Hello,

We sell parts for radio-controlled cars and planes, and small robot kits, through our own web shop. We need a standard-size digital servo with metal gears, 50,000 a year. It sits in the middle of our price range: cost matters, but a returned servo eats the profit on several sold.

It must fit the usual bay: an opening of 42 x 21 mm, with 4.5 mm mounting holes on 49 x 9.5 mm. Customers tilt it in, lead end first. There is 30 mm of depth under the mounting plate, and the servo may be 48 mm tall with its shaft. It should weigh no more than 65 g without the horn. The shaft needs the standard 25-tooth, 5.9 mm spline with an M3 screw, and we want a horn in the bag. The lead should be at least 230 mm long, with the usual three-socket plug at 2.54 mm pitch, supply in the middle.

It runs on 4.8 to 6.0 V and takes standard pulses, neutral at 1520 µs, at up to 330 Hz. At 6 V we advertise 0.8 N m at stall and 60 degrees in 0.07 s unloaded. It must turn at least 80 degrees each way, and hold 1.3 kg hanging 20 mm from the shaft for one minute in four.

Most returns have four causes: a loose-feeling shaft (keep free play under 1.5 degrees), stripped gears, motors burnt by a jammed linkage, and shafts forced by hand past the end of travel. None of these should come back to us. It also has to survive a 1 m drop in a padded envelope, dust and damp grass, and 60 °C inside a closed model. It needn't be waterproof.

The maker is a small-gear shop with its own plastics moulding. Its finest hob is module 0.3, and it can't cut fine splines.

Regards,
Product manager

# The design

**What the bay and the ratings demand**

The body has to pass a 42 x 21 mm opening, so I set it at 40.5 x 20.2 mm. That width governs the motor and the largest gear.

- **Holding:** 1.3 kg at 20 mm is 1.3 × 9.81 × 0.02 = 0.255 N m, about a third of stall.
- **Stall:** 0.8 N m is the strength case for teeth, bearings and stops.
- **Linkage force:** it depends on the horn hole. At a 16.5 mm radius stall gives 48 N, at 7.2 mm it gives 111 N.

**Motor and ratio**

A brushed can 17 mm across and 20 mm long nearly fills the case, which is 17.25 mm wide inside at its narrowest. It runs at 14,800 rpm on 6 V. The electronics and lead pass 2.8 A, which gives 10.6 mN m.

- **Speed:** 14,800 / 103.6 = 143 rpm, or 60 degrees in 0.07 s.
- **Torque:** 10.6 mN m × 103.6 × 0.73 = 0.80 N m, taking 0.925 efficiency for each of four stages.

There is no torque to spare, so gear friction has to be checked on the first batch.

**Fitting a ratio of 103.6 into 40 mm**

| Choice | Option | Result |
|---|---|---|
| Stages | Three of 4.7 | The last wheel needs 56 teeth. Within 17.4 mm that means module 0.3, and root stress rises 1.7 times where crash shocks enter |
| | **Four** | Module 0.5 in the last stage |
| Axes | One pin per gear | 3 × 8.6 + 11.3 = 37.1 mm from motor to output; with motor and wheel radii, 54 mm. Too long |
| | **Two shared pins** | 19.9 mm from motor to output |
| Feedback | Magnetic sensor | No wear, but its magnet would sit inside a steel gear that draws off the field |
| | **Potentiometer under the output** | Cheap, reads the shaft directly; its track wears |
| Middle of case | Milled aluminium | Sheds heat better, but about twice as dense and machined one by one |
| | **Moulded nylon** | Seats and bosses come from the tool |

The gears zigzag between a centre pin and a far pin above the motor:

| Stage | Module | Teeth | Engaged face | Tooth force at stall, after friction |
|---|---|---|---|---|
| 1 | 0.25 | 12:57 | 1.0 mm | 7 N |
| 2 | 0.3 | 10:47 | 1.5 mm | 29 N |
| 3 | 0.4 | 16:27 | 2.0 mm | 59 N |
| 4 | 0.5 | 12:33 | 3.25 mm | 97 N |

In the last pinion, root stress is 97 / (3.25 × 0.5 × 0.25) ≈ 240 MPa, so it is case-hardened steel. The second wheel is brass and the third is steel, both hobbed separately and pressed onto steel pinions; a hob couldn't run out against a wheel made in one with its pinion.

Module 0.25 gives the motor pinion 12 teeth and 0.52 mm of metal over its bore. It is below the shop's hobs, so the pinion is cut from drawn pinion wire and the first wheel is moulded from steel powder, in one with its own pinion.

With 60 °C in the model and perhaps 80 °C in the case, the second wheel's 6 mm brass bore outgrows its steel seat by 6 × 0.000009 × 60 = 0.003 mm. The smallest press is 0.014 mm, so the joint stays tight.

The third wheel is quenched and tempered 42CrMo4, with a yield near 900 MPa. Its roots see 59 / (2 × 0.4 × 0.34) ≈ 217 MPa at stall, plus up to an estimated 230 from the press, which makes half the yield. Brass roots would see the same 217 plus up to 160, against a yield of 310, and the tightest would set at the first stall.

Steel is also stiffer, and the 0.03 mm press of the brass wheel could close the pinion's bore onto its pin. The third wheel's press is therefore 0.006 to 0.022 mm. The tightest closes the bore by about 0.0045 mm, where the pin has at least 0.006 mm of play. The loosest carries about 0.7 N m by friction, against 59 × 0.0054 = 0.32 N m at stall.

**A shaft that doesn't rock**

The output gear runs on two 6 x 10 x 2.5 mm ball bearings, 7.6 mm apart between centres. The upper one sits in the lid. The lower one sits in a hub under the teeth, on a hollow boss of the gear deck, and the potentiometer's shaft comes up through that boss.

The horn's arms lie 7.8 mm above the upper bearing's centre. With the link in the third hole, at 10.3 mm, stall pulls 78 N: 78 × 15.4 / 7.6 + 29 from the teeth ≈ 187 N on the upper bearing, against a static rating near 220 N. In the innermost hole this becomes about 255 N, so that hole has to go from the horn, which still has it.

**Hands that force the horn**

A 2 mm steel pin on the output gear, 6 mm from the axis, meets ribs in the lid at 95 degrees each way. The potentiometer's track covers 220 degrees, so the stops act before its ends. At stall torque the pin pushes with 0.8 / 0.006 = 133 N.

A nylon key joins gear and potentiometer. Its sides spring on the shaft's flats, so the feedback starts without play; whether their 0.04 mm squeeze outlasts creep at 80 °C has to be tested.

**Pieces**

| Piece | Material | Process |
|---|---|---|
| Top case, middle case, bottom cover, horn | PA6-GF30 | Injection moulded, with draft |
| Potentiometer key | PA6 | Injection moulded |
| Grommet | TPE | Moulded, side core for the lead |
| Motor pinion | Brass C360 | Drilled and parted from pinion wire |
| First wheel | 42CrMo4 | Metal injection moulded, bore broached, hardened |
| Second wheel | Brass C360 | Turned, hobbed |
| Third wheel | 42CrMo4, quenched and tempered | Turned, hobbed |
| Second and third pinions | 16MnCr5 | Turned, hobbed, case-hardened, ground |
| Output gear | 42CrMo4 | Metal injection moulded with spline and key slot; turned, hobbed, hardened, seats ground |
| Stop pin | C45 | Cut from bar, hardened, ground |
| Pin bushes (3) | Brass C360 | Turned, knurled |
| Control board | FR4 | Etched, placed, reflowed |
| Label | PET | Die-cut |

Motor, potentiometer, bearings, gear pins, screws, lead and plug are bought.

**Board and lead**

The 30.8 x 16.4 mm board lies in the bottom cover and is soldered straight to the motor's tabs. Three folded wires join it to the potentiometer, with enough slack to solder outside the case. The 265 mm lead leaves through a grommet squeezed in the lower seam; the grommet stands out 4.8 mm, which is why the lead end goes into the bay first.

**Assembly and service**

1. Press the pinion onto the motor and one bush into the middle case; fit potentiometer and motor from below and screw them fast.
2. Solder the board, with the grommet already on the lead.
3. Slide in the first wheel, drop in both pins, then add second gear, output gear (with stop pin, key and lower bearing already pressed in) and third gear. Grease them.
4. Fit the lid with its two bushes and bearing, then the bottom cover. Four 2 x 32 mm screws from below clamp all three case parts.

The same four screws open the servo for a gear change. The horn is packed loose, so it can't lever on the shaft in the post.

**Check against the brief**

| Target | Verdict |
|---|---|
| Bay 42 x 21, holes 49 x 9.5 | Met: 40.5 x 20.2 body, 4.5 mm holes on the pattern |
| 30 mm deep, 48 mm tall | Met: 27 and 43.6 mm |
| 65 g | Met: 55.5 g |
| Spline, M3, horn, plug | Met: 25 teeth on 5.9 mm, M3 thread, four-armed horn, three sockets at 2.54 mm with supply in the middle |
| Lead 230 mm | Met: 265 mm |
| 4.8 to 6.0 V, pulses | To be tested once the firmware is written |
| 0.8 N m, 0.07 s | To be tested: the calculation just reaches both, without margin, and 0.07 s leaves out gear drag. It takes a stronger and faster motor, or the buyer's leave to advertise less |
| 80 degrees each way | Met mechanically: 95 to the stops; the firmware is to halt at 90, 10 past the need and 5 short of the stops |
| 1.3 kg, one minute in four | Torque met. Heat to be tested: 0.89 A in 2 Ω is 1.6 W |
| Free play under 1.5 degrees | To be tested: teeth give 0.65, pins and bearings bring the estimate to about 1.2. An output seat 0.06 mm off, as its tolerance allows, adds 2 × 0.06 × tan 20° / 8.25 = 0.005 rad, or 0.3 degrees, which reaches the limit: the seats need a closer tolerance |
| Stripped gears, forced shaft, 1 m drop | All three to be tested: at stall the third wheel's roots see 217 + 230 = 447 MPa of the 900 they can bear, and the second's brass ones 29 / (1.5 × 0.3 × 0.4) = 161 of 310, but shocks go higher; a crash's torque on the teeth and a hand's on the lid's ribs must be worked out before release |
| Jammed linkage | To be tested: the firmware, not yet written, is to fold the drive back after 2 s |
| Dust, damp, 60 °C | To be tested; only lips and grommet seal it, and the shaft's hole is open; it needs a seal, which isn't in the model yet |
| Cost | Not costed; quotes for 50,000 a year are due before release |

Weak spots, still open:

- **First two meshes:** with every tolerance at its far limit they may lose continuous contact and run louder; closer seats are needed here too.
- **Heat protection:** there is no current or temperature sensor, so the firmware is to estimate the winding's heat; if that fails the jam test, a sensor must be added.
- **No brake:** without power the horn can be pushed round.
- **Horn reach:** the supplied horn's last hole is at 16.5 mm; a 20 mm arm would be the customer's own, if the buyer agrees.

design.py (build123d, millimetres) builds the pieces and their assembly, and ends with product, the parts list, where each made piece names the folder of its shop programs. Its other words: bodies: what moves as one, the first standing still; joins: how the copies of a body hold; joints: a tree, each at 0 in the pose drawn; stops: copies that meet at the end of a range; couples: gears, screws, belts and cables; cables: drawn only; order: each copy with the way it comes from, and how far; show: about six seconds of the product at work; beside: lies by the product; yearly: how many are made in a year; spec: the ratings, loads, sizes and flows of such a product; drives: what moves each axis; tools: tool points with their payload; tolerances: datums, sizes and fits that matter, by piece. Part 1 of 2:

FILE: design.py
"""Standard-size digital servo: four metal spur stages, two ball bearings, a 25-tooth spline."""
import math
from collections import namedtuple

from build123d import *

UP = (Align.CENTER, Align.CENTER, Align.MIN)
DOWN = (Align.CENTER, Align.CENTER, Align.MAX)
OVER = (180, 0, 0)

# ---- Axes: output A, centre pin B, far pin and motor C
AX, SPAN_AB, SPAN_BC = -10.15, 11.3, 8.6
BX = AX + SPAN_AB
CX = BX + SPAN_BC
TRAVEL = 95  # degrees each way to the stops

# ---- Case, outside
CASE_L, CASE_W, CORNER_R = 40.5, 20.2, 0.5
DRAFT, EDGE_R = 0.5, 0.2
BEVEL_Z, BEVEL_IN = 3.4, 1.4
LOWER_SEAM, UPPER_SEAM, SHOULDER_Z, HOOD_Z = 5.7, 27, 35.9, 38
EDGE_STEP = 0.3
TAB_SPAN, TAB_T, TAB_R = 55.8, 2.5, 2.2
MOUNT_X, MOUNT_Y, MOUNT_D, MOUNT_SLOT = 49, 9.5, 4.5, 2.6  # standard servo bay: four holes on 49 x 9.5
RIB_T, RIB_H, RIB_L, RIB_TIP = 1.1, 1.9, 7.4, 0.5
DRUM_R, HOOD_W, HOOD_END, HOOD_BLEND = 9.8, 17.2, 14.7, 3
BOSS_D, BOSS_Z, CAP_D, CAP_Z, SHAFT_HOLE = 12.8, 39.3, 11, 39.6, 6.3
FRAME_X, FRAME_Z, PAD_R = 1.7, 38.5, 2.2
LABEL_L, LABEL_W, LABEL_R, LABEL_T, LABEL_SINK = 10.8, 15.8, 0.8, 0.15, 0.2
LABEL_X = (FRAME_X + HOOD_END) / 2
BULGE_R, BULGE_Z = 7.2, 37.7
SCREW_X, SCREW_Y, SCREW_L, RECESS_R, RECESS_Z = 17.7, 7.5, 32, 2.6, 1.8
DIMPLE_X, DIMPLE_D, DIMPLE_DEPTH, PIP_D = 1, 2.8, 0.4, 1.2

# ---- Case, inside
LIP_IN, LIP_PLAY, LIP_TOP, RIM_IN, DECK_Z = 0.75, 0.05, 28, 1.7, 26.8
WALL, LID_WALL, FLOOR, DECK_UNDER, LIP_FOOT = 1.3, 1.15, 1.2, 25.6, 4.9
LID_ROOF, HOOD_ROOF, GEAR_ROOM_R, BUSH_BOSS_D = 34.6, 36.5, 8.85, 5
STOP_T, STOP_R, STOP_Z, CRADLE = 2.4, 5.3, 34.1, 0.2  # stop ribs in the lid
COLUMN_R, SCREW_HOLE, PILOT_D, PILOT_TOP = 1.95, 2.3, 1.6, 34.6
TOWER_R, TOWER_NOSE_R, TOWER_FLAT, PINION_ROOM_R, PINION_ROOM_Z = 3.7, 2.2, 0.8, 2.5, 29.15
THRUST_D, THRUST_H = 3.6, 0.2  # the pad on the tower that carries the second gear
PLINTH_D, PLINTH_Z, STEP_D, GEAR1_ROOM_R = 11, LIP_TOP, 6.9, 7.6
POST_T, POST_Y, POST_X = 0.9, 6.9, (AX, 2.8)  # ribs that back the board
LEAD_IN, ROOT_R = 0.3, 0.4

# ---- Involute spur gears: module, teeth, profile shift, backlash, underside, top, and the tips' shortening in modules
Gear = namedtuple("Gear", "module teeth shift backlash z0 z1 topped", defaults=[0])
PRESSURE_ANGLE = 20
MOTOR_PINION = Gear(0.25, 12, 0.3, 0.02, 26, 28.2, 0.1)
WHEEL_1 = Gear(0.25, 57, -0.5, 0.03, 27.05, 28.05)
PINION_1 = Gear(0.3, 10, 0.3, 0.055, WHEEL_1.z0, 30.35, 0.1)
WHEEL_2 = Gear(0.3, 47, -0.2, 0, 28.5, 30)
PINION_2 = Gear(0.4, 16, 0, 0.055, 31.35, 36.05)
WHEEL_3 = Gear(0.4, 27, 0.05, 0, 34.05, PINION_2.z1)
PINION_3 = Gear(0.5, 12, 0.25, 0.035, 30.4, WHEEL_3.z1)
WHEEL_4 = Gear(0.5, 33, -0.15, 0.015, 29.65, 33.65)
SEAT_2, SEAT_3 = 6, 5.5  # each pinion's toothed end is ground down to h6 and pressed into its wheel
PRESS, SEAT_PRESS, SHAFT_PRESS, FINE_PRESS = 0.04, 0.03, 0.02, 0.01  # interference in nylon, in the brass wheel, on the motor's shaft and on the stop pin
STEEL_PRESS = 0.022  # in the steel third wheel, which is stiffer: more could close the pinion's bore onto its pin
HAT_D, HAT_Z, TIP_BEVEL = 9.4, 33.7, 0.35
HAT_BORE, HAT_T = 8, HAT_Z - PINION_2.z0
# Gears that overlap lie 0.35 or more apart, of which their end float takes 0.25 at most
END_PLAY, LID_PLAY, OUTPUT_PLAY, BREAK = 0.05, 0.1, 0.15, 0.1
PIN_D, PIN_B_L, PIN_C_L = 1.5, 12, 7.8
GEAR_BORE, BUSH_BORE = PIN_D + 0.015, PIN_D + 0.01  # F8 and G7 on the ground pins; the quench moves a gear's bore by 0.002, and it is gauged after
FIRST_BORE_LIMITS = [0, 0.025]  # the first wheel's bore is gauged to a wider band
BUSH_D, BUSH_L = 3, 1.5  # knurled outside
LID_BUSH_Z, DECK_BUSH_Z = PINION_2.z1 + LID_PLAY, WHEEL_1.z0 - END_PLAY - BUSH_L
PIN_TOP = DECK_BUSH_Z + PIN_B_L
CENTRE_ZONE = 0.12  # position of the gears' seats in deck and lid, from the centre pin's socket
PILOT_LIMITS, FAR_PIN_LIMITS, LID_SEAT_LIMITS = [-0.08, 0], [-0.015, 0.05], [-0.05, 0.045]  # on the moulded seats' diameters; the pilots are the motor's and the lower bearing's

# ---- Output shaft and its bearings
SPLINE_TEETH, SPLINE_D, SPLINE_DEPTH, SPLINE_Z, SPLINE_TOP = 25, 5.9, 0.35, 38.7, 43.6  # standard 25-tooth servo spline
BEARING_BORE, BEARING_D, BEARING_W = 6, 10, 2.5  # MR106
INNER_RING_D, OUTER_RING_BORE, RELIEF_D, RELIEF = 7.1, 8.9, 9, 0.2
LID_SEAT_D, POCKET_D = BEARING_D - PRESS, BEARING_D - 0.003  # the outer rings are pressed into nylon, and into a K6 seat in steel
JOURNAL_D = BEARING_BORE - 0.005  # g5: both inner rings slide on
UPPER_BEARING_Z, LOWER_BEARING_Z, HUB_D = SPLINE_Z - BEARING_W, 28.6, 12.4  # the lower one lies in a hub under the teeth
COLLAR_D, COLLAR_Z, SPLINE_CHAMFER, SPLINE_RUN_OUT = 7, UPPER_BEARING_Z - OUTPUT_PLAY, 0.3, 0.5
HORN_THREAD, THREAD_DEPTH, TAP_DRILL, TAP_DRILL_DEPTH = 3, 5, 2.5, 7  # M3 for the horn screw
STOP_HOLE, STOP_PIN_L, STOP_PIN_R, STOP_PIN_TOP = 2, 4.4, 6, 36.05
STOP_PIN_D, STOP_HOLE_DEPTH = STOP_HOLE + FINE_PRESS, WHEEL_4.z1 - STOP_PIN_TOP + STOP_PIN_L
SLOT_W, SLOT_L, SLOT_TOP = 3.8, 5.6, 33.8  # a nylon key in this slot turns the potentiometer without play
KEY_H, KEY_W, KEY_WINDOW = 2.1, 3.4, 3.9  # the gate's pip under the key clears the deck's boss

# ---- Motor, potentiometer, board
MOTOR_D, MOTOR_L, MOTOR_Z, MOTOR_SHAFT = 17, 20, 24.6, 1.5
MOTOR_BOSS, MOTOR_TAIL, MOTOR_BOSS_H, MOTOR_SCREW_Y, MOTOR_TAB_Y = 6, 4.6, 1.2, 5.5, 6.2
PINION_BORE, PINION_PILOT, PINION_PILOT_L = MOTOR_SHAFT - SHAFT_PRESS, 1.55, 1
MOTOR_SCREW_Z, MOTOR_TAB = DECK_Z - 0.2, (1.5, 0.3, 2.2)
POT_D, POT_H, POT_SHAFT, POT_FLATS, POT_SHAFT_TOP = 12, 4.5, 3, 2, 33.5
POT_LUG_D, POT_LUG_R, POT_SCREW_R, POT_TAG_Y, POT_TAG_L = 1.4, 4.2, 8.2, -4.6, 2.5
POT_PLAY, POT_WALL, POT_RIBS, POT_RIB_R = 0.15, 1, 6, 0.5  # ribs in a pocket of its full depth grip the can
POT_SCREW_L, POT_SCREW_HEAD = 4.5, 6  # its head lies flat on boss and can, and keeps the can in the pocket
POT_Z = DECK_UNDER - POT_H
BOARD_L, BOARD_W, BOARD_T, BOARD_Z = 30.8, 16.4, 0.8, 3.15
BOARD_HOLE, TAB_HOLE, WIRE_HOLE, PAD_PITCH = 5.2, 1.7, 0.8, 1.9
LEAD_PAD_X, POT_PAD_Y = -13.4, 5.4
BOARD_TOP, BOARD_PLAY = BOARD_Z + BOARD_T, 0.15  # it hangs on the motor's tabs, between ledges and ribs

# ---- Lead, grommet, plug
CORE_D, POT_WIRE_D, LEAD_L = 1.3, 0.8, 265
LEAD_Z = BOARD_TOP + CORE_D / 2
FLANGE, NOSE_ROOT, NOSE_TIP, FLANGE_T, NOSE_L = (8, 4.6), (6, 3.3), (5.2, 2.6), 1.1, 3.7
NOTCH, NECK = (5.2, 2.6), (5.4, 2.9)  # the case squeezes the neck onto the lead
INNER_FLANGE, INNER_FLANGE_T = (7, NECK[1]), 0.9
COIL_X, COIL_R, COIL_PITCH, COIL_TURNS, TAIL_R = -60, 7, 5.5, 4, 10
PLUG_L, PLUG_W, PLUG_T, PLUG_PITCH = 14, 7.8, 2.6, 2.54  # three sockets for 0.64 square pins at 2.54
PLUG_NOSE_L, PLUG_STEP, LATCH_Y, LATCH_GAP, LATCH_L = 7.5, 0.2, 5.2, 1.4, 4.8
CONTACT_W, CONTACT_L, CONTACT_Y, SOCKET_W = 1.7, 10, 1, 1

# ---- Horn
HORN_TIP, HORN_TIP_R, HORN_WAIST, HORN_T, HORN_H = 16.5, 1.8, 4.8, 2.5, 6.6
HORN_HUB_D, HORN_WELL_D, HORN_HOLE, HORN_HOLE_PITCH, HORN_HOLES = 8.8, 6.6, 1.3, 3.1, 4
HORN_RING_D, HORN_RING_H = 8, 0.3
HORN_SOCKET, HORN_SEAT, HORN_GRIP = 3.7, 5.1, 0.015  # the socket is tight on the spline's radius by the grip
HORN_AT = (-57, -36)


def lean(height, angle=DRAFT):
    """How far a drafted wall moves in over a height."""
    return height * math.tan(math.radians(angle))


def case_plan(z, inset=0):
    """Length, width and corner radius of the case, which is widest at the lower seam."""
    off = lean(abs(z - LOWER_SEAM)) + inset
    return CASE_L - 2 * off, CASE_W - 2 * off, CORNER_R


def tip_d(gear):
    return gear.module * (gear.teeth + 2 + 2 * gear.shift - 2 * gear.topped)


def root_d(gear):
    return gear.module * (gear.teeth - 2.5 + 2 * gear.shift)


def polar(radius, angle):
    return radius * math.cos(angle), radius * math.sin(angle)


def gear_outline(gear):
    """Involute teeth, the first on +X."""
    angle, pitch = math.radians(PRESSURE_ANGLE), math.tau / gear.teeth
    base, root, tip = gear.module * gear.teeth / 2 * math.cos(angle), root_d(gear) / 2, tip_d(gear) / 2
    involute = lambda a: math.tan(a) - a
    thick = (math.pi / 2 + 2 * gear.shift * math.tan(angle) - gear.backlash / gear.module) / gear.teeth
    half = lambda r: min(thick + involute(angle) - involute(math.acos(min(base / r, 1))), 0.48 * pitch)
    start = max(base, root)
    flank = (start, (start + tip) / 2, tip)
    with BuildSketch(mode=Mode.PRIVATE) as outline:
        with BuildLine():
            for k in range(gear.teeth):
                mid = k * pitch
                for side in (-1, 1):
                    ThreePointArc(*[polar(r, mid + side * half(r)) for r in flank])
                    if start > root:
                        Line(polar(root, mid + side * half(root)), polar(start, mid + side * half(start)))
                ThreePointArc(polar(tip, mid - half(tip)), polar(tip, mid), polar(tip, mid + half(tip)))
                ThreePointArc(polar(root, mid + half(root)), polar(root, mid + pitch / 2), polar(root, mid + pitch - half(root)))
        make_face()
    return outline.sketch


def spline_outline(play=0):
    """Vee serrations with small lands; play is added to the radius."""
    tip, pitch = SPLINE_D / 2 + play, math.tau / SPLINE_TEETH
    corners = ((-0.42, tip - SPLINE_DEPTH), (-0.08, tip), (0.08, tip), (0.42, tip - SPLINE_DEPTH))
    with BuildSketch(mode=Mode.PRIVATE) as outline:
        Polygon(*[polar(r, (k + part) * pitch) for k in range(SPLINE_TEETH) for part, r in corners], align=None)
    return outline.sketch


def corner_pads(radius):
    """Four pads, round about the case screws and open to the corners."""
    reach = 3 * radius
    with BuildSketch(mode=Mode.PRIVATE) as pads:
        with GridLocations(2 * (SCREW_X + reach - radius), 2 * (SCREW_Y + reach - radius), 2, 2):
            RectangleRounded(2 * reach, 2 * reach, radius)
    return pads.sketch


def screw_places():
    return [(sx * SCREW_X, sy * SCREW_Y) for sx in (-1, 1) for sy in (-1, 1)]


def board_holes():
    """Motor tabs, lead (minus, plus, signal) and potentiometer wires."""
    return ([(CX, side * MOTOR_TAB_Y) for side in (-1, 1)],
            [(LEAD_PAD_X, k * PAD_PITCH) for k in (-1, 0, 1)],
            [(AX + k * PAD_PITCH, POT_PAD_Y) for k in (-1, 0, 1)])


# ---------------------------------------------------------------- Case

def top_case_skin():
    step_z, tab_z = SHOULDER_Z - EDGE_STEP, UPPER_SEAM + TAB_T
    with BuildPart() as skin:
        # Tabs with four slotted holes
        for z in (UPPER_SEAM, tab_z):
            with BuildSketch(Plane.XY.offset(z)):
                RectangleRounded(TAB_SPAN - 2 * lean(z - UPPER_SEAM), case_plan(z)[1], TAB_R)
        loft(ruled=True)
        with BuildSketch(Plane.XY.offset(UPPER_SEAM)):
            with GridLocations(MOUNT_X, MOUNT_Y, 2, 2):
                Circle(MOUNT_D / 2)
            with GridLocations(TAB_SPAN, MOUNT_Y, 2, 2):
                Rectangle(TAB_SPAN - MOUNT_X, MOUNT_SLOT)
        extrude(amount=TAB_T, mode=Mode.SUBTRACT)
        # Gear box with a fine step round its shoulder
        for z in (tab_z, step_z):
            with BuildSketch(Plane.XY.offset(z)):
                RectangleRounded(*case_plan(z))
        loft(ruled=True)
        with BuildSketch(Plane.XY.offset(step_z)):
            RectangleRounded(*case_plan(SHOULDER_Z, EDGE_STEP))
        extrude(amount=EDGE_STEP)
        # One round-backed rib on each tab, tapering toward its end
        wall = case_plan(tab_z + RIB_H)[0] / 2 - 0.2
        for side in (-1, 1):
            for x, width, top in ((wall, RIB_T, tab_z + RIB_H), (wall + RIB_L, RIB_TIP, tab_z - 0.02)):
                with BuildSketch(Plane.YZ.offset(side * x)) as rib:
                    with Locations((0, top)):
                        Rectangle(width, top - tab_z + TAB_T / 2, align=(Align.CENTER, Align.MAX))
                    fillet(rib.vertices().group_by(Axis.Y)[-1], 0.4 * width)
            loft(ruled=True)
        # Drum over the output gear, blended into the hood
        with BuildSketch(Plane.XY.offset(step_z)) as hood:
            with Locations((AX, 0)):
                Circle(DRUM_R)
                Rectangle(HOOD_END - AX, HOOD_W, align=(Align.MIN, Align.CENTER))
            fillet(hood.vertices().filter_by_position(Axis.X, AX + 1, 0), HOOD_BLEND)
        extrude(amount=HOOD_Z - step_z)
        # Label frame with the pad over the centre pin
        with BuildSketch(Plane.XY.offset(HOOD_Z)):
            with Locations((FRAME_X, 0)):
                Rectangle(HOOD_END - FRAME_X, HOOD_W, align=(Align.MIN, Align.CENTER))
                Circle(PAD_R)
        extrude(amount=FRAME_Z - HOOD_Z)
        with BuildSketch(Plane.XY.offset(FRAME_Z)):
            with Locations((LABEL_X, 0)):
                RectangleRounded(LABEL_L + 0.2, LABEL_W + 0.2, LABEL_R + 0.1)
        extrude(amount=-LABEL_SINK, mode=Mode.SUBTRACT)
        # Bulge over the second gear, stepped bearing boss
        with Locations((CX, 0, SHOULDER_Z)):
            Cylinder(BULGE_R, BULGE_Z - SHOULDER_Z, align=UP)
        with Locations((AX, 0, HOOD_Z)):
            Cylinder(BOSS_D / 2, BOSS_Z - HOOD_Z, align=UP)
            Cylinder(CAP_D / 2, CAP_Z - HOOD_Z, align=UP)
        rim = lambda z: skin.faces().filter_by(Plane.XY).filter_by_position(Axis.Z, z - 0.01, z + 0.01)[0].outer_wire().edges()
        fillet(rim(BOSS_Z), EDGE_R)
        fillet([e for e in rim(BULGE_Z) if e.geom_type == GeomType.CIRCLE], EDGE_R)
        fillet([e for e in rim(HOOD_Z) if e.center().X < FRAME_X - PAD_R - 0.5], EDGE_R)
        fillet([e for e in rim(FRAME_Z) if e.center().X > FRAME_X + 1], EDGE_R)
    return skin.part


def make_top_case():
    skin, seat_top = top_case_skin(), UPPER_BEARING_Z + BEARING_W
    with BuildPart() as case:
        add(skin)
        # Rebate for the middle case's lip
        with BuildSketch(Plane.XY.offset(UPPER_SEAM)):
            RectangleRounded(*case_plan(UPPER_SEAM, LIP_IN - LIP_PLAY))
        extrude(amount=LIP_TOP - UPPER_SEAM, mode=Mode.SUBTRACT)
        # Gear room between four screw bosses
        for z in (LIP_TOP, LID_ROOF):
            with BuildSketch(Plane.XY.offset(z)):
                RectangleRounded(*case_plan(z, LID_WALL))
                add(corner_pads(COLUMN_R + lean(z - LIP_TOP)), mode=Mode.SUBTRACT)
        loft(ruled=True, mode=Mode.SUBTRACT)
        with Locations((AX, 0, LIP_TOP)):
            Cone(GEAR_ROOM_R + lean(LID_ROOF - LIP_TOP), GEAR_ROOM_R, LID_ROOF - LIP_TOP, align=UP, mode=Mode.SUBTRACT)
        with BuildSketch(Plane.XY.offset(LID_ROOF)):
            with Locations((AX, 0)):
                Circle(DRUM_R - WALL)
                Rectangle(HOOD_END - AX - WALL, HOOD_W - 2 * WALL, align=(Align.MIN, Align.CENTER))
            with Locations((CX, 0)):
                Circle(BULGE_R - WALL)
        extrude(amount=HOOD_ROOF - LID_ROOF, mode=Mode.SUBTRACT)
        fillet(case.edges().filter_by_position(Axis.Z, HOOD_ROOF - 0.01, HOOD_ROOF + 0.01).filter_by(lambda e: e.bounding_box().size.Z < 0.01), ROOT_R)
        with Locations([(x, y, LIP_TOP) for x, y in screw_places()]):
            Cone(PILOT_D / 2, PILOT_D / 2 - lean(PILOT_TOP - LIP_TOP), PILOT_TOP - LIP_TOP, align=UP, mode=Mode.SUBTRACT)
        # Two ribs that stop the output gear's pin, each with a cradle that spreads its load
        with BuildSketch(Plane.XY.offset(STOP_Z)):
            with Locations(Location((AX, 0), 180 - TRAVEL)):
                with Locations((STOP_R, CRADLE - STOP_PIN_D / 2)):
                    Rectangle(GEAR_ROOM_R - STOP_R + 0.3, STOP_T + CRADLE, align=(Align.MIN, Align.MAX))
                with Locations((STOP_PIN_R, END_PLAY)):
                    Circle(STOP_PIN_D / 2 + END_PLAY, mode=Mode.SUBTRACT)
            mirror(about=Plane.XZ)
        extrude(amount=HOOD_ROOF - STOP_Z)
        # Sockets for the pin bushes
        socket_z = LID_BUSH_Z + BREAK
        with Locations((BX, 0, socket_z), (CX, 0, socket_z)):
            Cylinder(BUSH_BOSS_D / 2, HOOD_ROOF - socket_z, align=UP)
            Cylinder(BUSH_D / 2, LID_BUSH_Z + BUSH_L - socket_z, align=UP, mode=Mode.SUBTRACT)
            Cone(BUSH_D / 2 + LEAD_IN, BUSH_D / 2, LEAD_IN, align=UP, mode=Mode.SUBTRACT)
        # Seat of the upper bearing, and the shaft's hole
        with Locations((AX, 0, HOOD_ROOF)):
            Cylinder(LID_SEAT_D / 2, seat_top - HOOD_ROOF, align=UP, mode=Mode.SUBTRACT)
            Cone(LID_SEAT_D / 2 + 0.25, LID_SEAT_D / 2, LEAD_IN, align=UP, mode=Mode.SUBTRACT)
            Cylinder(RELIEF_D / 2, seat_top + OUTPUT_PLAY - HOOD_ROOF, align=UP, mode=Mode.SUBTRACT)
            Cylinder(SHAFT_HOLE / 2, CAP_Z - HOOD_ROOF, align=UP, mode=Mode.SUBTRACT)
    return case.part


def middle_case_room():
    """All that is hollow from below: the bay, the lower halves of the screw holes, the ways of both shafts."""
    waist = (LIP_FOOT + LIP_TOP) / 2
    with BuildPart() as room:
        for z, inset in ((LIP_FOOT, WALL - 2 * lean(LOWER_SEAM - LIP_FOOT)), (DECK_UNDER, WALL)):
            with BuildSketch(Plane.XY.offset(z)):
                RectangleRounded(*case_plan(z, inset))
                add(corner_pads(COLUMN_R + lean(z - LIP_FOOT)), mode=Mode.SUBTRACT)
                fillet(vertices(), ROOT_R + 0.1)
        loft(ruled=True)
        fillet(room.faces().sort_by(Axis.Z)[-1].edges(), ROOT_R)
        with Locations([(x, y, LIP_FOOT) for x, y in screw_places()]):
            Cone(SCREW_HOLE / 2, SCREW_HOLE / 2 - lean(waist - LIP_FOOT), waist - LIP_FOOT, align=UP)
        with Locations((CX, 0, DECK_UNDER)):
            Cone(PINION_ROOM_R + lean(PINION_ROOM_Z - DECK_UNDER), PINION_ROOM_R, PINION_ROOM_Z - DECK_UNDER, align=UP)
            Cylinder(MOTOR_BOSS / 2 + 0.025, MOTOR_Z + MOTOR_BOSS_H + BREAK - DECK_UNDER, align=UP)
        height = LOWER_BEARING_Z + BEARING_W - DECK_UNDER
        with Locations((BX, 0, DECK_BUSH_Z)):
            Cylinder(BUSH_BOSS_D / 2, DECK_UNDER - DECK_BUSH_Z, align=UP, mode=Mode.SUBTRACT)
        with Locations((AX, 0, DECK_UNDER)):
            Cone(POT_SHAFT / 2 + 0.1 + lean(height), POT_SHAFT / 2 + 0.1, height, align=UP)
            with Locations((-POT_LUG_R, 0)):
                Cylinder((POT_LUG_D - PRESS) / 2, 1.4, align=UP)
                Cone(POT_LUG_D / 2 + LEAD_IN, (POT_LUG_D - PRESS) / 2, LEAD_IN, align=UP)
        # Upper half of the grommet's notch
        with BuildSketch(Plane.YZ.offset(-CASE_L / 2)):
            with Locations((0, LEAD_Z)):
                RectangleRounded(*NOTCH, 0.6)
        extrude(amount=WALL + 0.2)
    return room.part


def make_middle_case():
    room, waist, tower_top = middle_case_room(), (LIP_FOOT + LIP_TOP) / 2, PINION_2.z0 - END_PLAY
    with BuildPart() as case:
        for z in (LOWER_SEAM, UPPER_SEAM):
            with BuildSketch(Plane.XY.offset(z)):
                RectangleRounded(*case_plan(z))
        loft(ruled=True)
        # A tapered lip at each seam
        for seam, end, taper in ((LOWER_SEAM, LIP_FOOT, 0.05), (UPPER_SEAM, LIP_TOP, 0.15)):
            for z, inset in ((seam, LIP_IN), (end, LIP_IN + taper)):
                with BuildSketch(Plane.XY.offset(z)):
                    RectangleRounded(*case_plan(seam, inset))
            loft(ruled=True)
        # Gear deck, sunk inside the rim
        with BuildSketch(Plane.XY.offset(DECK_Z)):
            RectangleRounded(*case_plan(UPPER_SEAM, RIM_IN))
            add(corner_pads(COLUMN_R), mode=Mode.SUBTRACT)
        extrude(amount=LIP_TOP - DECK_Z, mode=Mode.SUBTRACT)
        # Plinth and hollow boss for the lower bearing
        with BuildSketch(Plane.XY.offset(DECK_Z)):
            with Locations((AX, 0)):
                Circle(PLINTH_D / 2)
            with Locations((BX, 0)):
                Circle(GEAR1_ROOM_R, mode=Mode.SUBTRACT)
        extrude(amount=PLINTH_Z - DECK_Z)
        with Locations((AX, 0, PLINTH_Z)):
            Cylinder(STEP_D / 2, LOWER_BEARING_Z - PLINTH_Z, align=UP)
            Cylinder(JOURNAL_D / 2, LOWER_BEARING_Z + BEARING_W - PLINTH_Z, align=UP)
        chamfer(case.edges().sort_by(Axis.Z)[-1], LEAD_IN)
        # Tower that bridges the motor pinion and carries the far pin
        for z in (DECK_Z, tower_top - THRUST_H):
            with BuildSketch(Plane.XY.offset(z)):
                off = lean(z - DECK_Z)
                with Locations((CX, 0)):
                    Circle(TOWER_R - off)
                    with Locations((off - TOWER_FLAT, 0)):
                        Rectangle(2 * TOWER_R, 3 * TOWER_R, align=(Align.MAX, Align.CENTER), mode=Mode.SUBTRACT)
                    Circle(TOWER_NOSE_R - off)
        loft(ruled=True)
        add(room, mode=Mode.SUBTRACT)
        with Locations((CX, 0, tower_top)):
            Cylinder(THRUST_D / 2, THRUST_H, align=DOWN)
            Cylinder(PIN_D / 2, tower_top - PIN_TOP + PIN_C_L, align=DOWN, mode=Mode.SUBTRACT)
            Cone(PIN_D / 2, PIN_D / 2 + LEAD_IN, LEAD_IN, align=DOWN, mode=Mode.SUBTRACT)
        with Locations([(x, y, waist) for x, y in screw_places()]):
            Cone(SCREW_HOLE / 2 - lean(waist - LIP_FOOT), SCREW_HOLE / 2, LIP_TOP - waist, align=UP, mode=Mode.SUBTRACT)
        # Seat of the motor with its pilot and two screws
        with BuildSketch(Plane.XY.offset(MOTOR_Z)):
            with Locations((CX, 0)):
                Circle(MOTOR_BOSS / 2 + WALL)
                SlotCenterToCenter(2 * MOTOR_SCREW_Y, 3.8, rotation=90)
                Circle(MOTOR_BOSS / 2 + 0.025, mode=Mode.SUBTRACT)
            with Locations((BX, 0)):
                Circle(BUSH_BOSS_D / 2)
        extrude(amount=DECK_UNDER - MOTOR_Z)
        with Locations((CX, 0, MOTOR_Z)):
            Cone(MOTOR_BOSS / 2 + LEAD_IN, MOTOR_BOSS / 2, LEAD_IN, align=UP, mode=Mode.SUBTRACT)
        with Locations([(CX, side * MOTOR_SCREW_Y, DECK_Z) for side in (-1, 1)]):
            CounterBoreHole(0.9, 1.7, DECK_Z - MOTOR_SCREW_Z, DECK_Z - MOTOR_Z)
        # Pocket of the potentiometer with its gripping ribs, and the boss for its screw
        pocket_r, rib_h = POT_D / 2 + POT_PLAY, POT_H - 2 * POT_RIB_R
        with Locations((AX, 0, DECK_UNDER)):
            Cone(pocket_r + POT_WALL, pocket_r + POT_WALL + lean(POT_H), POT_H, align=DOWN)
            with Locations((POT_SCREW_R, 0)):
                Cone(2, 2 + lean(POT_H), POT_H, align=DOWN)
            Cone(pocket_r + lean(POT_H), pocket_r, POT_H, align=DOWN, mode=Mode.SUBTRACT)
            with PolarLocations((POT_D - PRESS) / 2 + POT_RIB_R, POT_RIBS, 180 / POT_RIBS):
                Cylinder(POT_RIB_R, rib_h, align=DOWN)
                with Locations((0, 0, -rib_h)):
                    Cone(POT_RIB_R - LEAD_IN, POT_RIB_R, 2 * LEAD_IN, align=DOWN)
        with Locations((AX + POT_SCREW_R, 0, POT_Z)):
            Cone(PILOT_D / 2, PILOT_D / 2 - lean(POT_H), POT_SCREW_L + 0.55, align=UP, mode=Mode.SUBTRACT)
        # Socket for the centre pin's bush
        with Locations((BX, 0, DECK_Z)):
            Cylinder(BUSH_D / 2, DECK_Z - DECK_BUSH_Z, align=DOWN, mode=Mode.SUBTRACT)
            Cone(BUSH_D / 2, BUSH_D / 2 + LEAD_IN, LEAD_IN, align=DOWN, mode=Mode.SUBTRACT)
        # Four ribs that stiffen the sides and back the board
        for x in POST_X:
            for side in (-1, 1):
                for z in (BOARD_TOP + BOARD_PLAY, DECK_UNDER):
                    with BuildSketch(Plane.XY.offset(z)):
                        off = lean(z - BOARD_TOP)
                        back = CASE_W / 2 - WALL - 0.1
                        with Locations((x, side * (POST_Y - off + back) / 2)):
                            Rectangle(POST_T + 2 * off, back - POST_Y + off)
                loft(ruled=True)
                for z in (LIP_FOOT, DECK_UNDER):
                    with BuildSketch(Plane.XY.offset(z)):
                        with Locations((x, side * (CASE_W / 2 - WALL))):
                            Rectangle(POST_T + 2 * lean(z - BOARD_TOP), 0.6)
                loft(ruled=True)
    return case.part


def bottom_cover_skin():
    with BuildPart() as skin:
        for z, inset in ((0, BEVEL_IN), (BEVEL_Z, 0), (LOWER_SEAM, 0)):
            with BuildSketch(Plane.XY.offset(z)):
                RectangleRounded(*case_plan(z, inset))
        loft(ruled=True)
        extrude(corner_pads(RECESS_R), amount=RECESS_Z, mode=Mode.SUBTRACT)
        # Dimple that hides the gate's pip
        with Locations((DIMPLE_X, 0)):
            Cone(DIMPLE_D / 2, DIMPLE_D / 2 - DIMPLE_DEPTH, DIMPLE_DEPTH, align=UP, mode=Mode.SUBTRACT)
            Cylinder(PIP_D / 2, DIMPLE_DEPTH, align=UP)
    return skin.part


def make_bottom_cover():
    skin, ledge = bottom_cover_skin(), BOARD_Z - BOARD_PLAY
    with BuildPart() as cover:
        add(skin)
        # Tray, with a ledge for the board over each screw recess
        for z in (FLOOR, ledge):
            with BuildSketch(Plane.XY.offset(z)):
                RectangleRounded(*case_plan(z, WALL + BEVEL_IN * (ledge - z) / BEVEL_Z))
                add(corner_pads(RECESS_R + FLOOR), mode=Mode.SUBTRACT)
        loft(ruled=True, mode=Mode.SUBTRACT)
        fillet(cover.edges().filter_by_position(Axis.Z, FLOOR - 0.01, FLOOR + 0.01), ROOT_R)
        with BuildSketch(Plane.XY.offset(ledge)):
            RectangleRounded(*case_plan(ledge, WALL))
            add(corner_pads(COLUMN_R), mode=Mode.SUBTRACT)
        extrude(amount=LIP_FOOT - ledge, mode=Mode.SUBTRACT)
        # Rebate for the middle case's lip
        with BuildSketch(Plane.XY.offset(LIP_FOOT)):
            RectangleRounded(*case_plan(LOWER_SEAM, LIP_IN - LIP_PLAY))
        extrude(amount=LOWER_SEAM - LIP_FOOT, mode=Mode.SUBTRACT)
        with Locations([(x, y, LIP_FOOT) for x, y in screw_places()]):
            Cone(SCREW_HOLE / 2 - lean(LIP_FOOT - RECESS_Z), SCREW_HOLE / 2, LIP_FOOT - RECESS_Z, align=DOWN, mode=Mode.SUBTRACT)
        # Lower half of the grommet's notch
        with BuildSketch(Plane.YZ.offset(-CASE_L / 2)):
            with Locations((0, LEAD_Z + NOTCH[1] / 2)):
                RectangleRounded(NOTCH[0], 2 * NOTCH[1], 0.6)
        extrude(amount=WALL + 0.2, mode=Mode.SUBTRACT)
    return cover.part


def make_label():
    with BuildPart() as label:
        with BuildSketch():
            RectangleRounded(LABEL_L, LABEL_W, LABEL_R)
        extrude(amount=LABEL_T)
    return label.part


def make_grommet():
    """Origin on the case's outer face; the nose points to -X."""
    neck_l = WALL + 0.05
    with BuildPart() as grommet:
        with BuildSketch(Plane.YZ):
            RectangleRounded(*FLANGE, 0.9)
        extrude(amount=-FLANGE_T)
        fillet(grommet.faces().sort_by(Axis.X)[0].edges(), 0.4)
        for x, size in ((FLANGE_T, NOSE_ROOT), (FLANGE_T + NOSE_L, NOSE_TIP)):
            with BuildSketch(Plane.YZ.offset(-x)):
                RectangleRounded(*size, 0.6)
        loft(ruled=True)
        with BuildSketch(Plane.YZ):
            RectangleRounded(*NECK, 0.6)
        extrude(amount=neck_l)
        with BuildSketch(Plane.YZ.offset(neck_l)):
            RectangleRounded(*INNER_FLANGE, 0.6)
        extrude(amount=INNER_FLANGE_T)
        with BuildSketch(Plane.YZ):
            SlotOverall(3 * CORE_D, CORE_D)
        extrude(amount=2 * NOSE_L, both=True, mode=Mode.SUBTRACT)
    return grommet.part


# ---------------------------------------------------------------- Gears, each standing on z = 0

def face_width(gear):
    return gear.z1 - gear.z0


def plain_gear(gear, bore):
    with BuildPart() as wheel:
        extrude(gear_outline(gear), amount=face_width(gear))
        with Locations((0, 0, face_width(gear))):
            CounterSinkHole(bore / 2, bore / 2 + BREAK, counter_sink_angle=90)
    return wheel.part


def seated_pinion(gear, seat_d, seat_l):
    """A pinion whose teeth are turned down to a press seat at the top."""
    top, r = face_width(gear), seat_d / 2
    with BuildPart() as pinion:
        extrude(gear_outline(gear), amount=top)
        with BuildSketch(Plane.XZ):
            Polygon((r, top - seat_l), (tip_d(gear), top - seat_l), (tip_d(gear), top), (r - BREAK, top), (r, top - BREAK), align=None)
        revolve(axis=Axis.Z, mode=Mode.SUBTRACT)
        with Locations((0, 0, top)):
            CounterSinkHole(GEAR_BORE / 2, GEAR_BORE / 2 + BREAK, counter_sink_angle=90)
    return pinion.part


def make_motor_pinion():
    """Ductile brass. A pilot starts it square on the shaft; the outer end grips."""
    width = face_width(MOTOR_PINION)
    with BuildPart() as pinion:
        extrude(gear_outline(MOTOR_PINION), amount=width)
        with Locations((0, 0, width)):
            CounterBoreHole(PINION_BORE / 2, PINION_PILOT / 2, PINION_PILOT_L)
            Cone(PINION_PILOT / 2, PINION_PILOT / 2 + BREAK, BREAK, align=DOWN, mode=Mode.SUBTRACT)
    return pinion.part


def make_first_wheel(bore=GEAR_BORE):
    """The wheel and its pinion are one piece"""
    with BuildPart() as gear:
        extrude(gear_outline(WHEEL_1), amount=face_width(WHEEL_1))
        extrude(gear_outline(PINION_1).rotate(Axis.Z, 180), amount=face_width(PINION_1))
        with Locations((0, 0, face_width(PINION_1))):
            CounterSinkHole(bore / 2, GEAR_BORE / 2 + BREAK, counter_sink_angle=90)
    return gear.part


def make_second_wheel():
    with BuildPart() as hat:
        extrude(gear_outline(WHEEL_2), amount=face_width(WHEEL_2))
        Cylinder(HAT_D / 2, HAT_Z - WHEEL_2.z0, align=UP)
        chamfer(hat.edges().sort_by(Axis.Z)[-1], LEAD_IN)
        Cylinder(HAT_BORE / 2, PINION_2.z0 - WHEEL_2.z0, align=UP, mode=Mode.SUBTRACT)
        Cylinder(SEAT_2 / 2, HAT_Z - WHEEL_2.z0, align=UP, mode=Mode.SUBTRACT)
    return hat.part


def make_second_pinion():
    return seated_pinion(PINION_2, SEAT_2 + SEAT_PRESS, HAT_T)


def make_third_wheel():
    """The tips are bevelled on z = 0, the side that faces the lid."""
    blank, r = plain_gear(WHEEL_3, SEAT_3), tip_d(WHEEL_3) / 2
    with BuildPart() as wheel:
        add(blank)
        with BuildSketch(Plane.XZ):
            Polygon((r - TIP_BEVEL, 0), (r + TIP_BEVEL, 0), (r + TIP_BEVEL, 2 * TIP_BEVEL), align=None)
        revolve(axis=Axis.Z, mode=Mode.SUBTRACT)
    return wheel.part


def make_third_pinion():
    return seated_pinion(PINION_3, SEAT_3 + STEEL_PRESS, face_width(WHEEL_3))


def make_output_gear():
    """The hub's face is on z = 0."""
    up = lambda z: z - LOWER_BEARING_Z
    top = up(SPLINE_TOP)
    with BuildPart() as gear:
        Cylinder(HUB_D / 2, up(WHEEL_4.z0), align=UP)
        extrude(Plane.XY.offset(up(WHEEL_4.z0)) * gear_outline(WHEEL_4), amount=face_width(WHEEL_4))
        Cylinder(COLLAR_D / 2, up(COLLAR_Z), align=UP)
        Cylinder(JOURNAL_D / 2, up(SPLINE_Z), align=UP)
        extrude(Plane.XY.offset(up(SPLINE_Z)) * spline_outline(), amount=SPLINE_TOP - SPLINE_Z)
        with Locations((0, 0, up(SPLINE_Z))):  # the grooves run out into the journal
            Cone(JOURNAL_D / 2, SPLINE_D / 2 - SPLINE_DEPTH - BREAK, SPLINE_RUN_OUT, align=UP)
        with BuildSketch(Plane.XZ):
            r = SPLINE_D / 2
            Polygon((r - SPLINE_CHAMFER, top), (r + SPLINE_CHAMFER, top - 2 * SPLINE_CHAMFER), (r + SPLINE_CHAMFER, top), align=None)
        revolve(axis=Axis.Z, mode=Mode.SUBTRACT)
        # M3 thread for the horn screw
        with Locations((0, 0, top)):
            CounterSinkHole(HORN_THREAD / 2, HORN_THREAD / 2 + 0.2, THREAD_DEPTH, 90)
            Hole(TAP_DRILL / 2, TAP_DRILL_DEPTH)
        # Pocket of the lower bearing and slot for the potentiometer's key
        Cylinder(POCKET_D / 2, BEARING_W, align=UP, mode=Mode.SUBTRACT)
        Cone(POCKET_D / 2 + LEAD_IN, POCKET_D / 2, LEAD_IN, align=UP, mode=Mode.SUBTRACT)
        Cylinder(RELIEF_D / 2, BEARING_W + RELIEF, align=UP, mode=Mode.SUBTRACT)
        with BuildSketch():
            SlotOverall(SLOT_L, SLOT_W)
        extrude(amount=up(SLOT_TOP), mode=Mode.SUBTRACT)
        # The stop pin's hole ends above the bearing's pocket; the pin is captive between its floor and the lid
        with Locations((STOP_PIN_R, 0, up(WHEEL_4.z1))):
            Hole(STOP_HOLE / 2, STOP_HOLE_DEPTH)
    return gear.part


def make_potentiometer_key():
    """Its ends are tight in the output gear's slot. Its two sides stand free and spring on the shaft's flats, which slide in with under 10 N."""
    with BuildPart() as key:
        with BuildSketch():
            SlotOverall(SLOT_L + PRESS, SLOT_W + PRESS)
            Rectangle(2 * SLOT_L, KEY_W, mode=Mode.INTERSECT)
        extrude(amount=KEY_H)
        chamfer(key.faces().sort_by(Axis.Z)[-1].edges(), 2 * BREAK)
        with BuildSketch():
            Circle(KEY_WINDOW / 2)
            Rectangle(SLOT_L, POT_FLATS - PRESS, mode=Mode.INTERSECT)
        extrude(amount=KEY_H, mode=Mode.SUBTRACT)
        chamfer(key.faces().sort_by(Axis.Z)[0].inner_wires()[0].edges(), 2 * BREAK)
    return key.part


def make_stop_pin():
    with BuildPart() as pin:
        Cylinder(STOP_PIN_D / 2, STOP_PIN_L, align=UP)
        chamfer(pin.edges().filter_by(GeomType.CIRCLE), 2 * BREAK)
    return pin.part


def make_pin_bush():
    with BuildPart() as bush:
        Cylinder((BUSH_D + PRESS) / 2, BUSH_L, align=UP)
        chamfer(bush.edges().filter_by(GeomType.CIRCLE), BREAK)
        with Locations((0, 0, BUSH_L)):
            CounterSinkHole(BUSH_BORE / 2, BUSH_BORE / 2 + 2 * BREAK, counter_sink_angle=90)
    return bush.part


def make_horn():
    """Four-armed horn, its hub's mouth on z = 0."""
    with BuildPart() as horn:
        with BuildSketch(Plane.XY.offset(HORN_H - HORN_T)) as arms:
            slope = math.atan2(HORN_WAIST - HORN_TIP_R, HORN_TIP - HORN_WAIST)
            x, y = polar(HORN_TIP_R, math.pi / 2 - slope)
            with BuildLine():
                for k in range(4):
                    turned = lambda px, py: Vector(px, py).rotate(Axis.Z, 90 * k)
                    Line(turned(HORN_WAIST, -HORN_WAIST), turned(HORN_TIP + x, -y))
                    ThreePointArc(turned(HORN_TIP + x, -y), turned(HORN_TIP + HORN_TIP_R, 0), turned(HORN_TIP + x, y))
                    Line(turned(HORN_TIP + x, y), turned(HORN_WAIST, HORN_WAIST))
            make_face()
            fillet([v for v in arms.vertices() if math.hypot(v.X, v.Y) < 2 * HORN_WAIST], 1.5)
            for k in range(HORN_HOLES):
                with PolarLocations(HORN_TIP - k * HORN_HOLE_PITCH, 4):
                    Circle(HORN_HOLE / 2, mode=Mode.SUBTRACT)
        extrude(amount=HORN_T)
        Cone(HORN_HUB_D / 2, HORN_HUB_D / 2 + lean(HORN_H - HORN_T, 1), HORN_H - HORN_T, align=UP)
        fillet(horn.edges().filter_by(GeomType.CIRCLE).filter_by(lambda e: e.is_closed and e.radius > HORN_HUB_D / 2 + 0.01), LEAD_IN)
        # Ring round the screw's well
        with Locations((0, 0, HORN_H)):
            Cone(HORN_RING_D / 2, HORN_RING_D / 2 - BREAK, HORN_RING_H, align=UP)
        # Socket for the 25-tooth spline
        extrude(spline_outline(-HORN_GRIP), amount=HORN_SOCKET, mode=Mode.SUBTRACT)
        Cone(SPLINE_D / 2 + LEAD_IN, SPLINE_D / 2 - 0.5, 0.8, align=UP, mode=Mode.SUBTRACT)
        with Locations((0, 0, HORN_H + HORN_RING_H)):
            CounterBoreHole(HORN_THREAD / 2 + 0.1, HORN_WELL_D / 2, HORN_H + HORN_RING_H - HORN_SEAT)
    return horn.part


def make_control_board():
    tabs, lead, pot = board_holes()
    with BuildPart() as board:
        with BuildSketch():
            RectangleRounded(BOARD_L, BOARD_W, 0.5)
            with Locations((CX, 0)):
                Circle(BOARD_HOLE / 2, mode=Mode.SUBTRACT)
            with Locations(tabs):
                Circle(TAB_HOLE / 2, mode=Mode.SUBTRACT)
            with Locations(lead + pot):
                Circle(WIRE_HOLE / 2, mode=Mode.SUBTRACT)
        extrude(amount=BOARD_T)
    return board.part


# ---------------------------------------------------------------- Bought parts

def pan_screw(d, length, head_d, head_h, point=0):
    """Pan head with a cross recess on z = 0, shank to -Z."""
    with BuildPart() as screw:
        with BuildSketch(Plane.XZ):
            with BuildLine():
                end = (0.1 * d, point) if point else (0.38 * d, 0.12 * d)
                Polyline((0.3 * head_d, head_h), (0, head_h), (0, -length), (end[0], -length), (d / 2, end[1] - length), (d / 2, 0), (head_d / 2, 0), (head_d / 2, 0.45 * head_h))
                TangentArc((head_d / 2, 0.45 * head_h), (0.3 * head_d, head_h), tangent=(0, 1))
            make_face()
        revolve(axis=Axis.Z)
        for plane in (Plane.XZ, Plane.YZ):
            with BuildSketch(plane):
                Polygon((-0.29 * head_d, 1.02 * head_h), (-0.08 * head_d, 0.25 * head_h), (0.08 * head_d, 0.25 * head_h), (0.29 * head_d, 1.02 * head_h), align=None)
            extrude(amount=0.07 * head_d, both=True, mode=Mode.SUBTRACT)
    return screw.part


def make_case_screw():
    return pan_screw(2, SCREW_L, 3.4, 1.5, 1.2)


def make_motor_screw():
    return pan_screw(1.6, 4, 3.2, 1.3)


def make_potentiometer_screw():
    return pan_screw(2, POT_SCREW_L, POT_SCREW_HEAD, 1.5, 0.6)


def make_horn_screw():
    return pan_screw(3, 5, 5.6, 2.4)


def ground_pin(d, length):
    with BuildPart() as pin:
        Cylinder(d / 2, length, align=UP)
        chamfer(pin.edges().filter_by(GeomType.CIRCLE), 0.1 * d)
    return pin.part


def make_centre_pin():
    return ground_pin(PIN_D, PIN_B_L)


def make_far_pin():
    return ground_pin(PIN_D, PIN_C_L)


def make_bearing_inner_ring():
    with BuildPart() as ring:
        Cylinder(INNER_RING_D / 2, BEARING_W, align=UP)
        Cylinder(BEARING_BORE / 2, BEARING_W, align=UP, mode=Mode.SUBTRACT)
    return ring.part


def make_bearing_outer_ring():
    with BuildPart() as ring:
        Cylinder(BEARING_D / 2, BEARING_W, align=UP)
        chamfer(ring.edges().filter_by(GeomType.CIRCLE), BREAK)
        Cylinder(OUTER_RING_BORE / 2, BEARING_W, align=UP, mode=Mode.SUBTRACT)
        with Locations((0, 0, BEARING_W / 2)):  # balls and cage
            Cylinder(OUTER_RING_BORE / 2, BEARING_W - 2 * LEAD_IN)
            Cylinder(INNER_RING_D / 2 + 0.02, BEARING_W, mode=Mode.SUBTRACT)
    return ring.part


def make_motor():
    """The can, its front face on z = 0."""
    with BuildPart() as motor:
        Cylinder(MOTOR_D / 2, MOTOR_L, align=DOWN)
        fillet(motor.edges().sort_by(Axis.Z)[-1], 0.8)
        Cylinder(MOTOR_BOSS / 2, MOTOR_BOSS_H, align=UP)
        with BuildSketch(Plane.XY.offset(-MOTOR_L)):  # seam of the crimped end cap
            Circle(MOTOR_D / 2 - 0.5)
            Circle(MOTOR_D / 2 - 0.8, mode=Mode.SUBTRACT)
        extrude(amount=0.3, mode=Mode.SUBTRACT)
        with Locations((0, 0, -MOTOR_L)):
            Cylinder(MOTOR_TAIL / 2, MOTOR_BOSS_H, align=DOWN)
            with GridLocations(0, 2 * MOTOR_TAB_Y, 1, 2):
                Box(*MOTOR_TAB, align=DOWN)
        with GridLocations(0, 2 * MOTOR_SCREW_Y, 1, 2):
            Cylinder(0.8, 2.5, align=DOWN, mode=Mode.SUBTRACT)
        with Locations((0, 0, MOTOR_BOSS_H)):
            Hole(MOTOR_SHAFT / 2 + 0.02)
    return motor.part

def make_motor_shaft():
    """Its tail is open, to stand on an anvil while the pinion is pressed on."""
    tail = MOTOR_L + MOTOR_BOSS_H
    with BuildPart() as shaft:
        with Locations((0, 0, -tail)):
            Cylinder(MOTOR_SHAFT / 2, tail + MOTOR_PINION.z1 - MOTOR_Z, align=UP)
        chamfer(shaft.edges().sort_by(Axis.Z)[-1], BREAK)
    return shaft.part


def make_potentiometer():
    """The body, its back on z = 0."""
    with BuildPart() as pot:
        Cylinder(POT_D / 2, POT_H, align=UP)
        chamfer(pot.edges().sort_by(Axis.Z)[-1], LEAD_IN)
        with Locations((-POT_LUG_R, 0, POT_H)):
            Cylinder(POT_LUG_D / 2, 1.2, align=UP)
        with Locations([(k * PAD_PITCH, POT_TAG_Y) for k in (-1, 0, 1)]):
            Box(1.1, 0.3, POT_TAG_L, align=DOWN)
        with Locations((0, 0, POT_H)):
            Hole(POT_SHAFT / 2 + 0.02, POT_H - 1)
    return pot.part


def make_potentiometer_shaft():
    with BuildPart() as shaft:
        with Locations((0, 0, 1)):
            Cylinder(POT_SHAFT / 2, POT_SHAFT_TOP - POT_Z - 1, align=UP)
        with Locations((0, 0, LOWER_BEARING_Z + BEARING_W - POT_Z)):
            with GridLocations(0, POT_FLATS + POT_SHAFT, 1, 2):
                Box(POT_SHAFT, POT_SHAFT, POT_H, align=UP, mode=Mode.SUBTRACT)
        chamfer(shaft.faces().sort_by(Axis.Z)[-1].edges(), LEAD_IN)
    return shaft.part


def make_plug_housing():
    """Its mating face on y = 0; the cores enter from +Y."""
    with BuildPart() as plug:
        Box(PLUG_W, PLUG_L, PLUG_T, align=(Align.CENTER, Align.MIN, Align.MIN))
        chamfer(plug.edges().filter_by(Axis.Y).group_by(Axis.Z)[0], LEAD_IN)  # keys it in the receiver
        with Locations((0, PLUG_NOSE_L)):  # the grip is a little wider than the nose
            Box(PLUG_W + 2 * PLUG_STEP, PLUG_L - PLUG_NOSE_L, PLUG_T, align=(Align.CENTER, Align.MIN, Align.MIN))
        along = (Align.CENTER, Align.MIN, Align.CENTER)
        with Locations([(k * PLUG_PITCH, 0, PLUG_T / 2) for k in (-1, 0, 1)]):
            Box(SOCKET_W + 0.2, PLUG_L, SOCKET_W + 0.2, align=along, mode=Mode.SUBTRACT)
            with Locations((0, CONTACT_Y)):
                Box(CONTACT_W, PLUG_L, CONTACT_W, align=along, mode=Mode.SUBTRACT)
            # Windows round the three latches
            with Locations((0, LATCH_Y, PLUG_T / 2)):
                Box(CONTACT_W, LATCH_GAP, 1, align=along, mode=Mode.SUBTRACT)
                with GridLocations(CONTACT_W - 0.25, 0, 2, 1):
                    Box(0.25, LATCH_L, 1, align=along, mode=Mode.SUBTRACT)
    return plug.part


def make_plug_contact():
    with BuildPart() as contact:
        with BuildSketch(Plane.XZ):
            RectangleRounded(CONTACT_W, CONTACT_W, 0.2)
            Rectangle(SOCKET_W, SOCKET_W, mode=Mode.SUBTRACT)
        extrude(amount=-CONTACT_L)
    return contact.part


# ---------------------------------------------------------------- Wiring

PLUG_X = COIL_X - TAIL_R
TAIL_Y = COIL_TURNS * COIL_PITCH - TAIL_R
COIL_L = COIL_TURNS * math.hypot(math.tau * COIL_R, COIL_PITCH)
PLUG_Y = TAIL_Y - (LEAD_L + COIL_X + CASE_L / 2 - COIL_L - TAIL_R * math.pi / 2)


def lead_core(k):
    """Core -1, 0 or 1 of the flat lead: from its pad through the grommet and the coil to its contact."""
    y, floor = k * CORE_D, CORE_D / 2
    way = [([LEAD_PAD_X, k * PAD_PITCH, LEAD_Z], [-1, 0, 0]),
           ([-CASE_L / 2 + WALL + INNER_FLANGE_T + 0.1, y, LEAD_Z], [-1, 0, 0]),
           ([-CASE_L / 2 - FLANGE_T - NOSE_L - 3, y, LEAD_Z], [-1, 0, 0])]
    for step in range(6 * COIL_TURNS + 1):
        turn, end = step * math.tau / 6, step in (0, 6 * COIL_TURNS)
        way.append(([COIL_X - COIL_R * math.sin(turn), y + COIL_PITCH * step / 6, floor + COIL_R * (1 - math.cos(turn))],
                    [-math.cos(turn), 0 if end else COIL_PITCH / math.tau / COIL_R, math.sin(turn)]))
    way += [([PLUG_X - y, TAIL_Y, floor], [0, -1, 0]),
            ([PLUG_X - k * PLUG_PITCH, PLUG_Y + PLUG_L + 0.5, PLUG_T / 2], [0, -1, 0]),
            ([PLUG_X - k * PLUG_PITCH, PLUG_Y + CONTACT_Y + CONTACT_L, PLUG_T / 2], [0, -1, 0])]
    return [["case", *point] for point in way]


def potentiometer_wire(k):
    """From its tag to its pad, folded so that the board can be soldered outside the case."""
    r, low, high = (POT_PAD_Y - POT_TAG_Y) / 4, BOARD_TOP + 6, POT_Z - 6
    way = [(0, POT_Z - POT_TAG_L, 0, -1), (0, low, 0, -1), (1, low - r, 1, 0), (2, low, 0, 1),
           (2, high, 0, 1), (3, high + r, 1, 0), (4, high, 0, -1), (4, BOARD_TOP, 0, -1)]
    return [["case", [AX + k * PAD_PITCH, POT_TAG_Y + step * r, z], [0, dy, dz]] for step, z, dy, dz in way]


if __name__ == "__main__":
    case_screw, motor_screw, bush, contact = make_case_screw(), make_motor_screw(), make_pin_bush(), make_plug_contact()
    inner_ring, outer_ring = make_bearing_inner_ring(), make_bearing_outer_ring()
    assembly = Compound(children=[
        Location() * make_middle_case(),  # Middle case-1
        Location() * make_top_case(),  # Top case-1
        Location() * make_bottom_cover(),  # Bottom cover-1
        *[Location((x, y, RECESS_Z), OVER) * case_screw for x, y in screw_places()],  # Case screw
        Location((LABEL_X, 0, FRAME_Z - LABEL_SINK)) * make_label(),  # Label-1
        Location((-CASE_L / 2, 0, LEAD_Z)) * make_grommet(),  # Grommet-1
        Location((CX, 0, MOTOR_Z)) * make_motor(),  # Motor-1
        Location((CX, 0, MOTOR_Z)) * make_motor_shaft(),  # Motor shaft-1
        *[Location((CX, side * MOTOR_SCREW_Y, MOTOR_SCREW_Z)) * motor_screw for side in (-1, 1)],  # Motor screw
        Location((CX, 0, MOTOR_PINION.z1), OVER) * make_motor_pinion(),  # Motor pinion-1
        Location((BX, 0, WHEEL_1.z0), 180) * make_first_wheel(),  # First wheel-1
        Location((CX, 0, WHEEL_2.z0)) * make_second_wheel(),  # Second wheel-1
        Location((CX, 0, PINION_2.z1), OVER) * make_second_pinion(),  # Second pinion-1
        Location((BX, 0, WHEEL_3.z1), (0, 180, 0)) * make_third_wheel(),  # Third wheel-1
        Location((BX, 0, PINION_3.z0)) * make_third_pinion(),  # Third pinion-1
        Location((AX, 0, LOWER_BEARING_Z), 180) * make_output_gear(),  # Output gear-1
        Location((AX - STOP_PIN_R, 0, STOP_PIN_TOP - STOP_PIN_L)) * make_stop_pin(),  # Stop pin-1
        Location((AX, 0, SLOT_TOP - KEY_H)) * make_potentiometer_key(),  # Potentiometer key-1
        Location((BX, 0, PIN_TOP - PIN_B_L)) * make_centre_pin(),  # Centre pin-1
        Location((CX, 0, PIN_TOP - PIN_C_L)) * make_far_pin(),  # Far pin-1
        Location((BX, 0, DECK_BUSH_Z)) * bush,  # Pin bush-1
        *[Location((x, 0, LID_BUSH_Z + BUSH_L), OVER) * bush for x in (BX, CX)],  # Pin bush
        *[Location((AX, 0, z)) * inner_ring for z in (LOWER_BEARING_Z, UPPER_BEARING_Z)],  # Bearing inner ring
        *[Location((AX, 0, z)) * outer_ring for z in (LOWER_BEARING_Z, UPPER_BEARING_Z)],  # Bearing outer ring
        Location((AX, 0, POT_Z)) * make_potentiometer(),  # Potentiometer-1
        Location((AX, 0, POT_Z)) * make_potentiometer_shaft(),  # Potentiometer shaft-1
        Location((AX + POT_SCREW_R, 0, POT_Z), OVER) * make_potentiometer_screw(),  # Potentiometer screw-1
        Location((0, 0, BOARD_Z)) * make_control_board(),  # Control board-1
        Location((PLUG_X, PLUG_Y, 0)) * make_plug_housing(),  # Plug housing-1
        *[Location((PLUG_X + k * PLUG_PITCH, PLUG_Y + CONTACT_Y, PLUG_T / 2)) * contact for k in (-1, 0, 1)],  # Plug contact
        Location(HORN_AT, 45) * make_horn(),  # Horn-1
        Location((*HORN_AT, HORN_SEAT)) * make_horn_screw(),  # Horn screw-1
    ])


MOTOR = "brushed DC servo motor 17 x 20, 6 V, 14800 rpm, stall 11.5 mN m at 3 A"
POT = "servo potentiometer 12 mm, 5k linear over 220 degrees, flatted shaft 3"
BEARING = "ball bearing MR106, 6 x 10 x 2.5"
PLUG = "servo plug, 3 crimp sockets at 2.54, 6 V DC 3 A"
NYLON = {"material": "PA6-GF30", "finish": "#2e2e30 plastic"}
PINION_STEEL = "case-hardening steel 16MnCr5"
POWDER_STEEL = "alloy steel 42CrMo4"  # the spline and the first wheel's teeth are too fine to hob, and are metal injection moulded
TOP, BELOW = [0, 0, 1], [0, 0, -1]


def hinge(name, x, z):
    return {"name": name, "type": "hinge", "on": "case", "moves": name, "at": [x, 0, z], "axis": TOP}


def stage(follows, drive, pinion, wheel, between):
    return {"follows": follows, "drive": drive, "ratio": -wheel.teeth / pinion.teeth, "between": between}


def gear_seats(socket_z, *seats):
    """Tolerances of a case half: the upper seam, the centre pin's socket and the first seat are its datums."""
    return {"datums": [[0, (LIP_IN - case_plan(UPPER_SEAM)[1]) / 2, UPPER_SEAM], [BX, 0, socket_z], seats[0]["at"]],
            "features": [{**seat, "position": CENTRE_ZONE} for seat in ({"at": [BX, 0, socket_z]}, *seats)]}


def press_bore(z):
    return {"features": [{"at": [0, 0, z], "size": "H6"}]}


def put(*copies, way=TOP, travel=15):
    return {"put": list(copies), "from": way, "travel": travel}


product = {
    "name": "Standard digital metal-gear servo",
    "yearly": 50000,
    "pieces": {
        "Top case": {"folder": "top_case", **NYLON},
        "Middle case": {"folder": "middle_case", **NYLON},
        "Bottom cover": {"folder": "bottom_cover", **NYLON},
        "Horn": {"folder": "horn", **NYLON},
        "Potentiometer key": {"folder": "potentiometer_key", "material": "PA6", "finish": "white plastic"},
        "Grommet": {"folder": "grommet", "material": "TPE", "finish": "black rubber"},
        "Label": {"folder": "label", "material": "PET", "finish": "#c4122b plastic"},
        "Motor pinion": {"folder": "motor_pinion", "material": "brass C360", "finish": "brass"},
        "First wheel": {"folder": "first_wheel", "material": POWDER_STEEL, "finish": "steel"},
        "Second wheel": {"folder": "second_wheel", "material": "brass C360", "finish": "brass"},
        "Second pinion": {"folder": "second_pinion", "material": PINION_STEEL, "finish": "blackened steel"},
        "Third wheel": {"folder": "third_wheel", "material": "alloy steel 42CrMo4, quenched and tempered", "finish": "steel"},
        "Third pinion": {"folder": "third_pinion", "material": PINION_STEEL, "finish": "steel"},
        "Output gear": {"folder": "output_gear", "material": POWDER_STEEL, "finish": "zinc steel"},
        "Stop pin": {"folder": "stop_pin", "material": "steel C45", "finish": "ground steel"},
        "Pin bush": {"folder": "pin_bush", "material": "brass C360", "finish": "brass"},
        "Control board": {"folder": "control_board", "material": "FR4", "finish": "green plastic"},
        "Case screw": {"bought": "small-head tapping screw 2 x 32, cross recess", "material": "steel", "finish": "blackened steel", "grams": 0.75,
                       "threads": [{"male": True, "d": 2, "pitch": -0.6, "from": [0, 0, 8 - SCREW_L], "to": [0, 0, -SCREW_L]}]},
        # The motor's and the horn's screws are set with threadlocker
        "Motor screw": {"bought": "ISO7045 M1.6x4"},
        "Horn screw": {"bought": "ISO7045 M3x5", "finish": "blackened steel"},
        "Potentiometer screw": {"bought": "wide-head tapping screw 2 x 4.5, cross recess", "material": "steel", "finish": "zinc steel", "grams": 0.3,
                                "threads": [{"male": True, "d": 2, "pitch": -0.6, "from": [0, 0, 0], "to": [0, 0, -POT_SCREW_L]}]},
        "Centre pin": {"bought": "needle roller 1.5 x 12", "material": "hardened steel, 60 HRC", "finish": "ground steel", "grams": 0.16},
        "Far pin": {"bought": "needle roller 1.5 x 7.8, DIN 5402", "material": "hardened steel, 60 HRC", "finish": "ground steel", "grams": 0.11},
        "Bearing inner ring": {"bought": BEARING, "material": "bearing steel", "finish": "ground steel", "grams": 0.2},
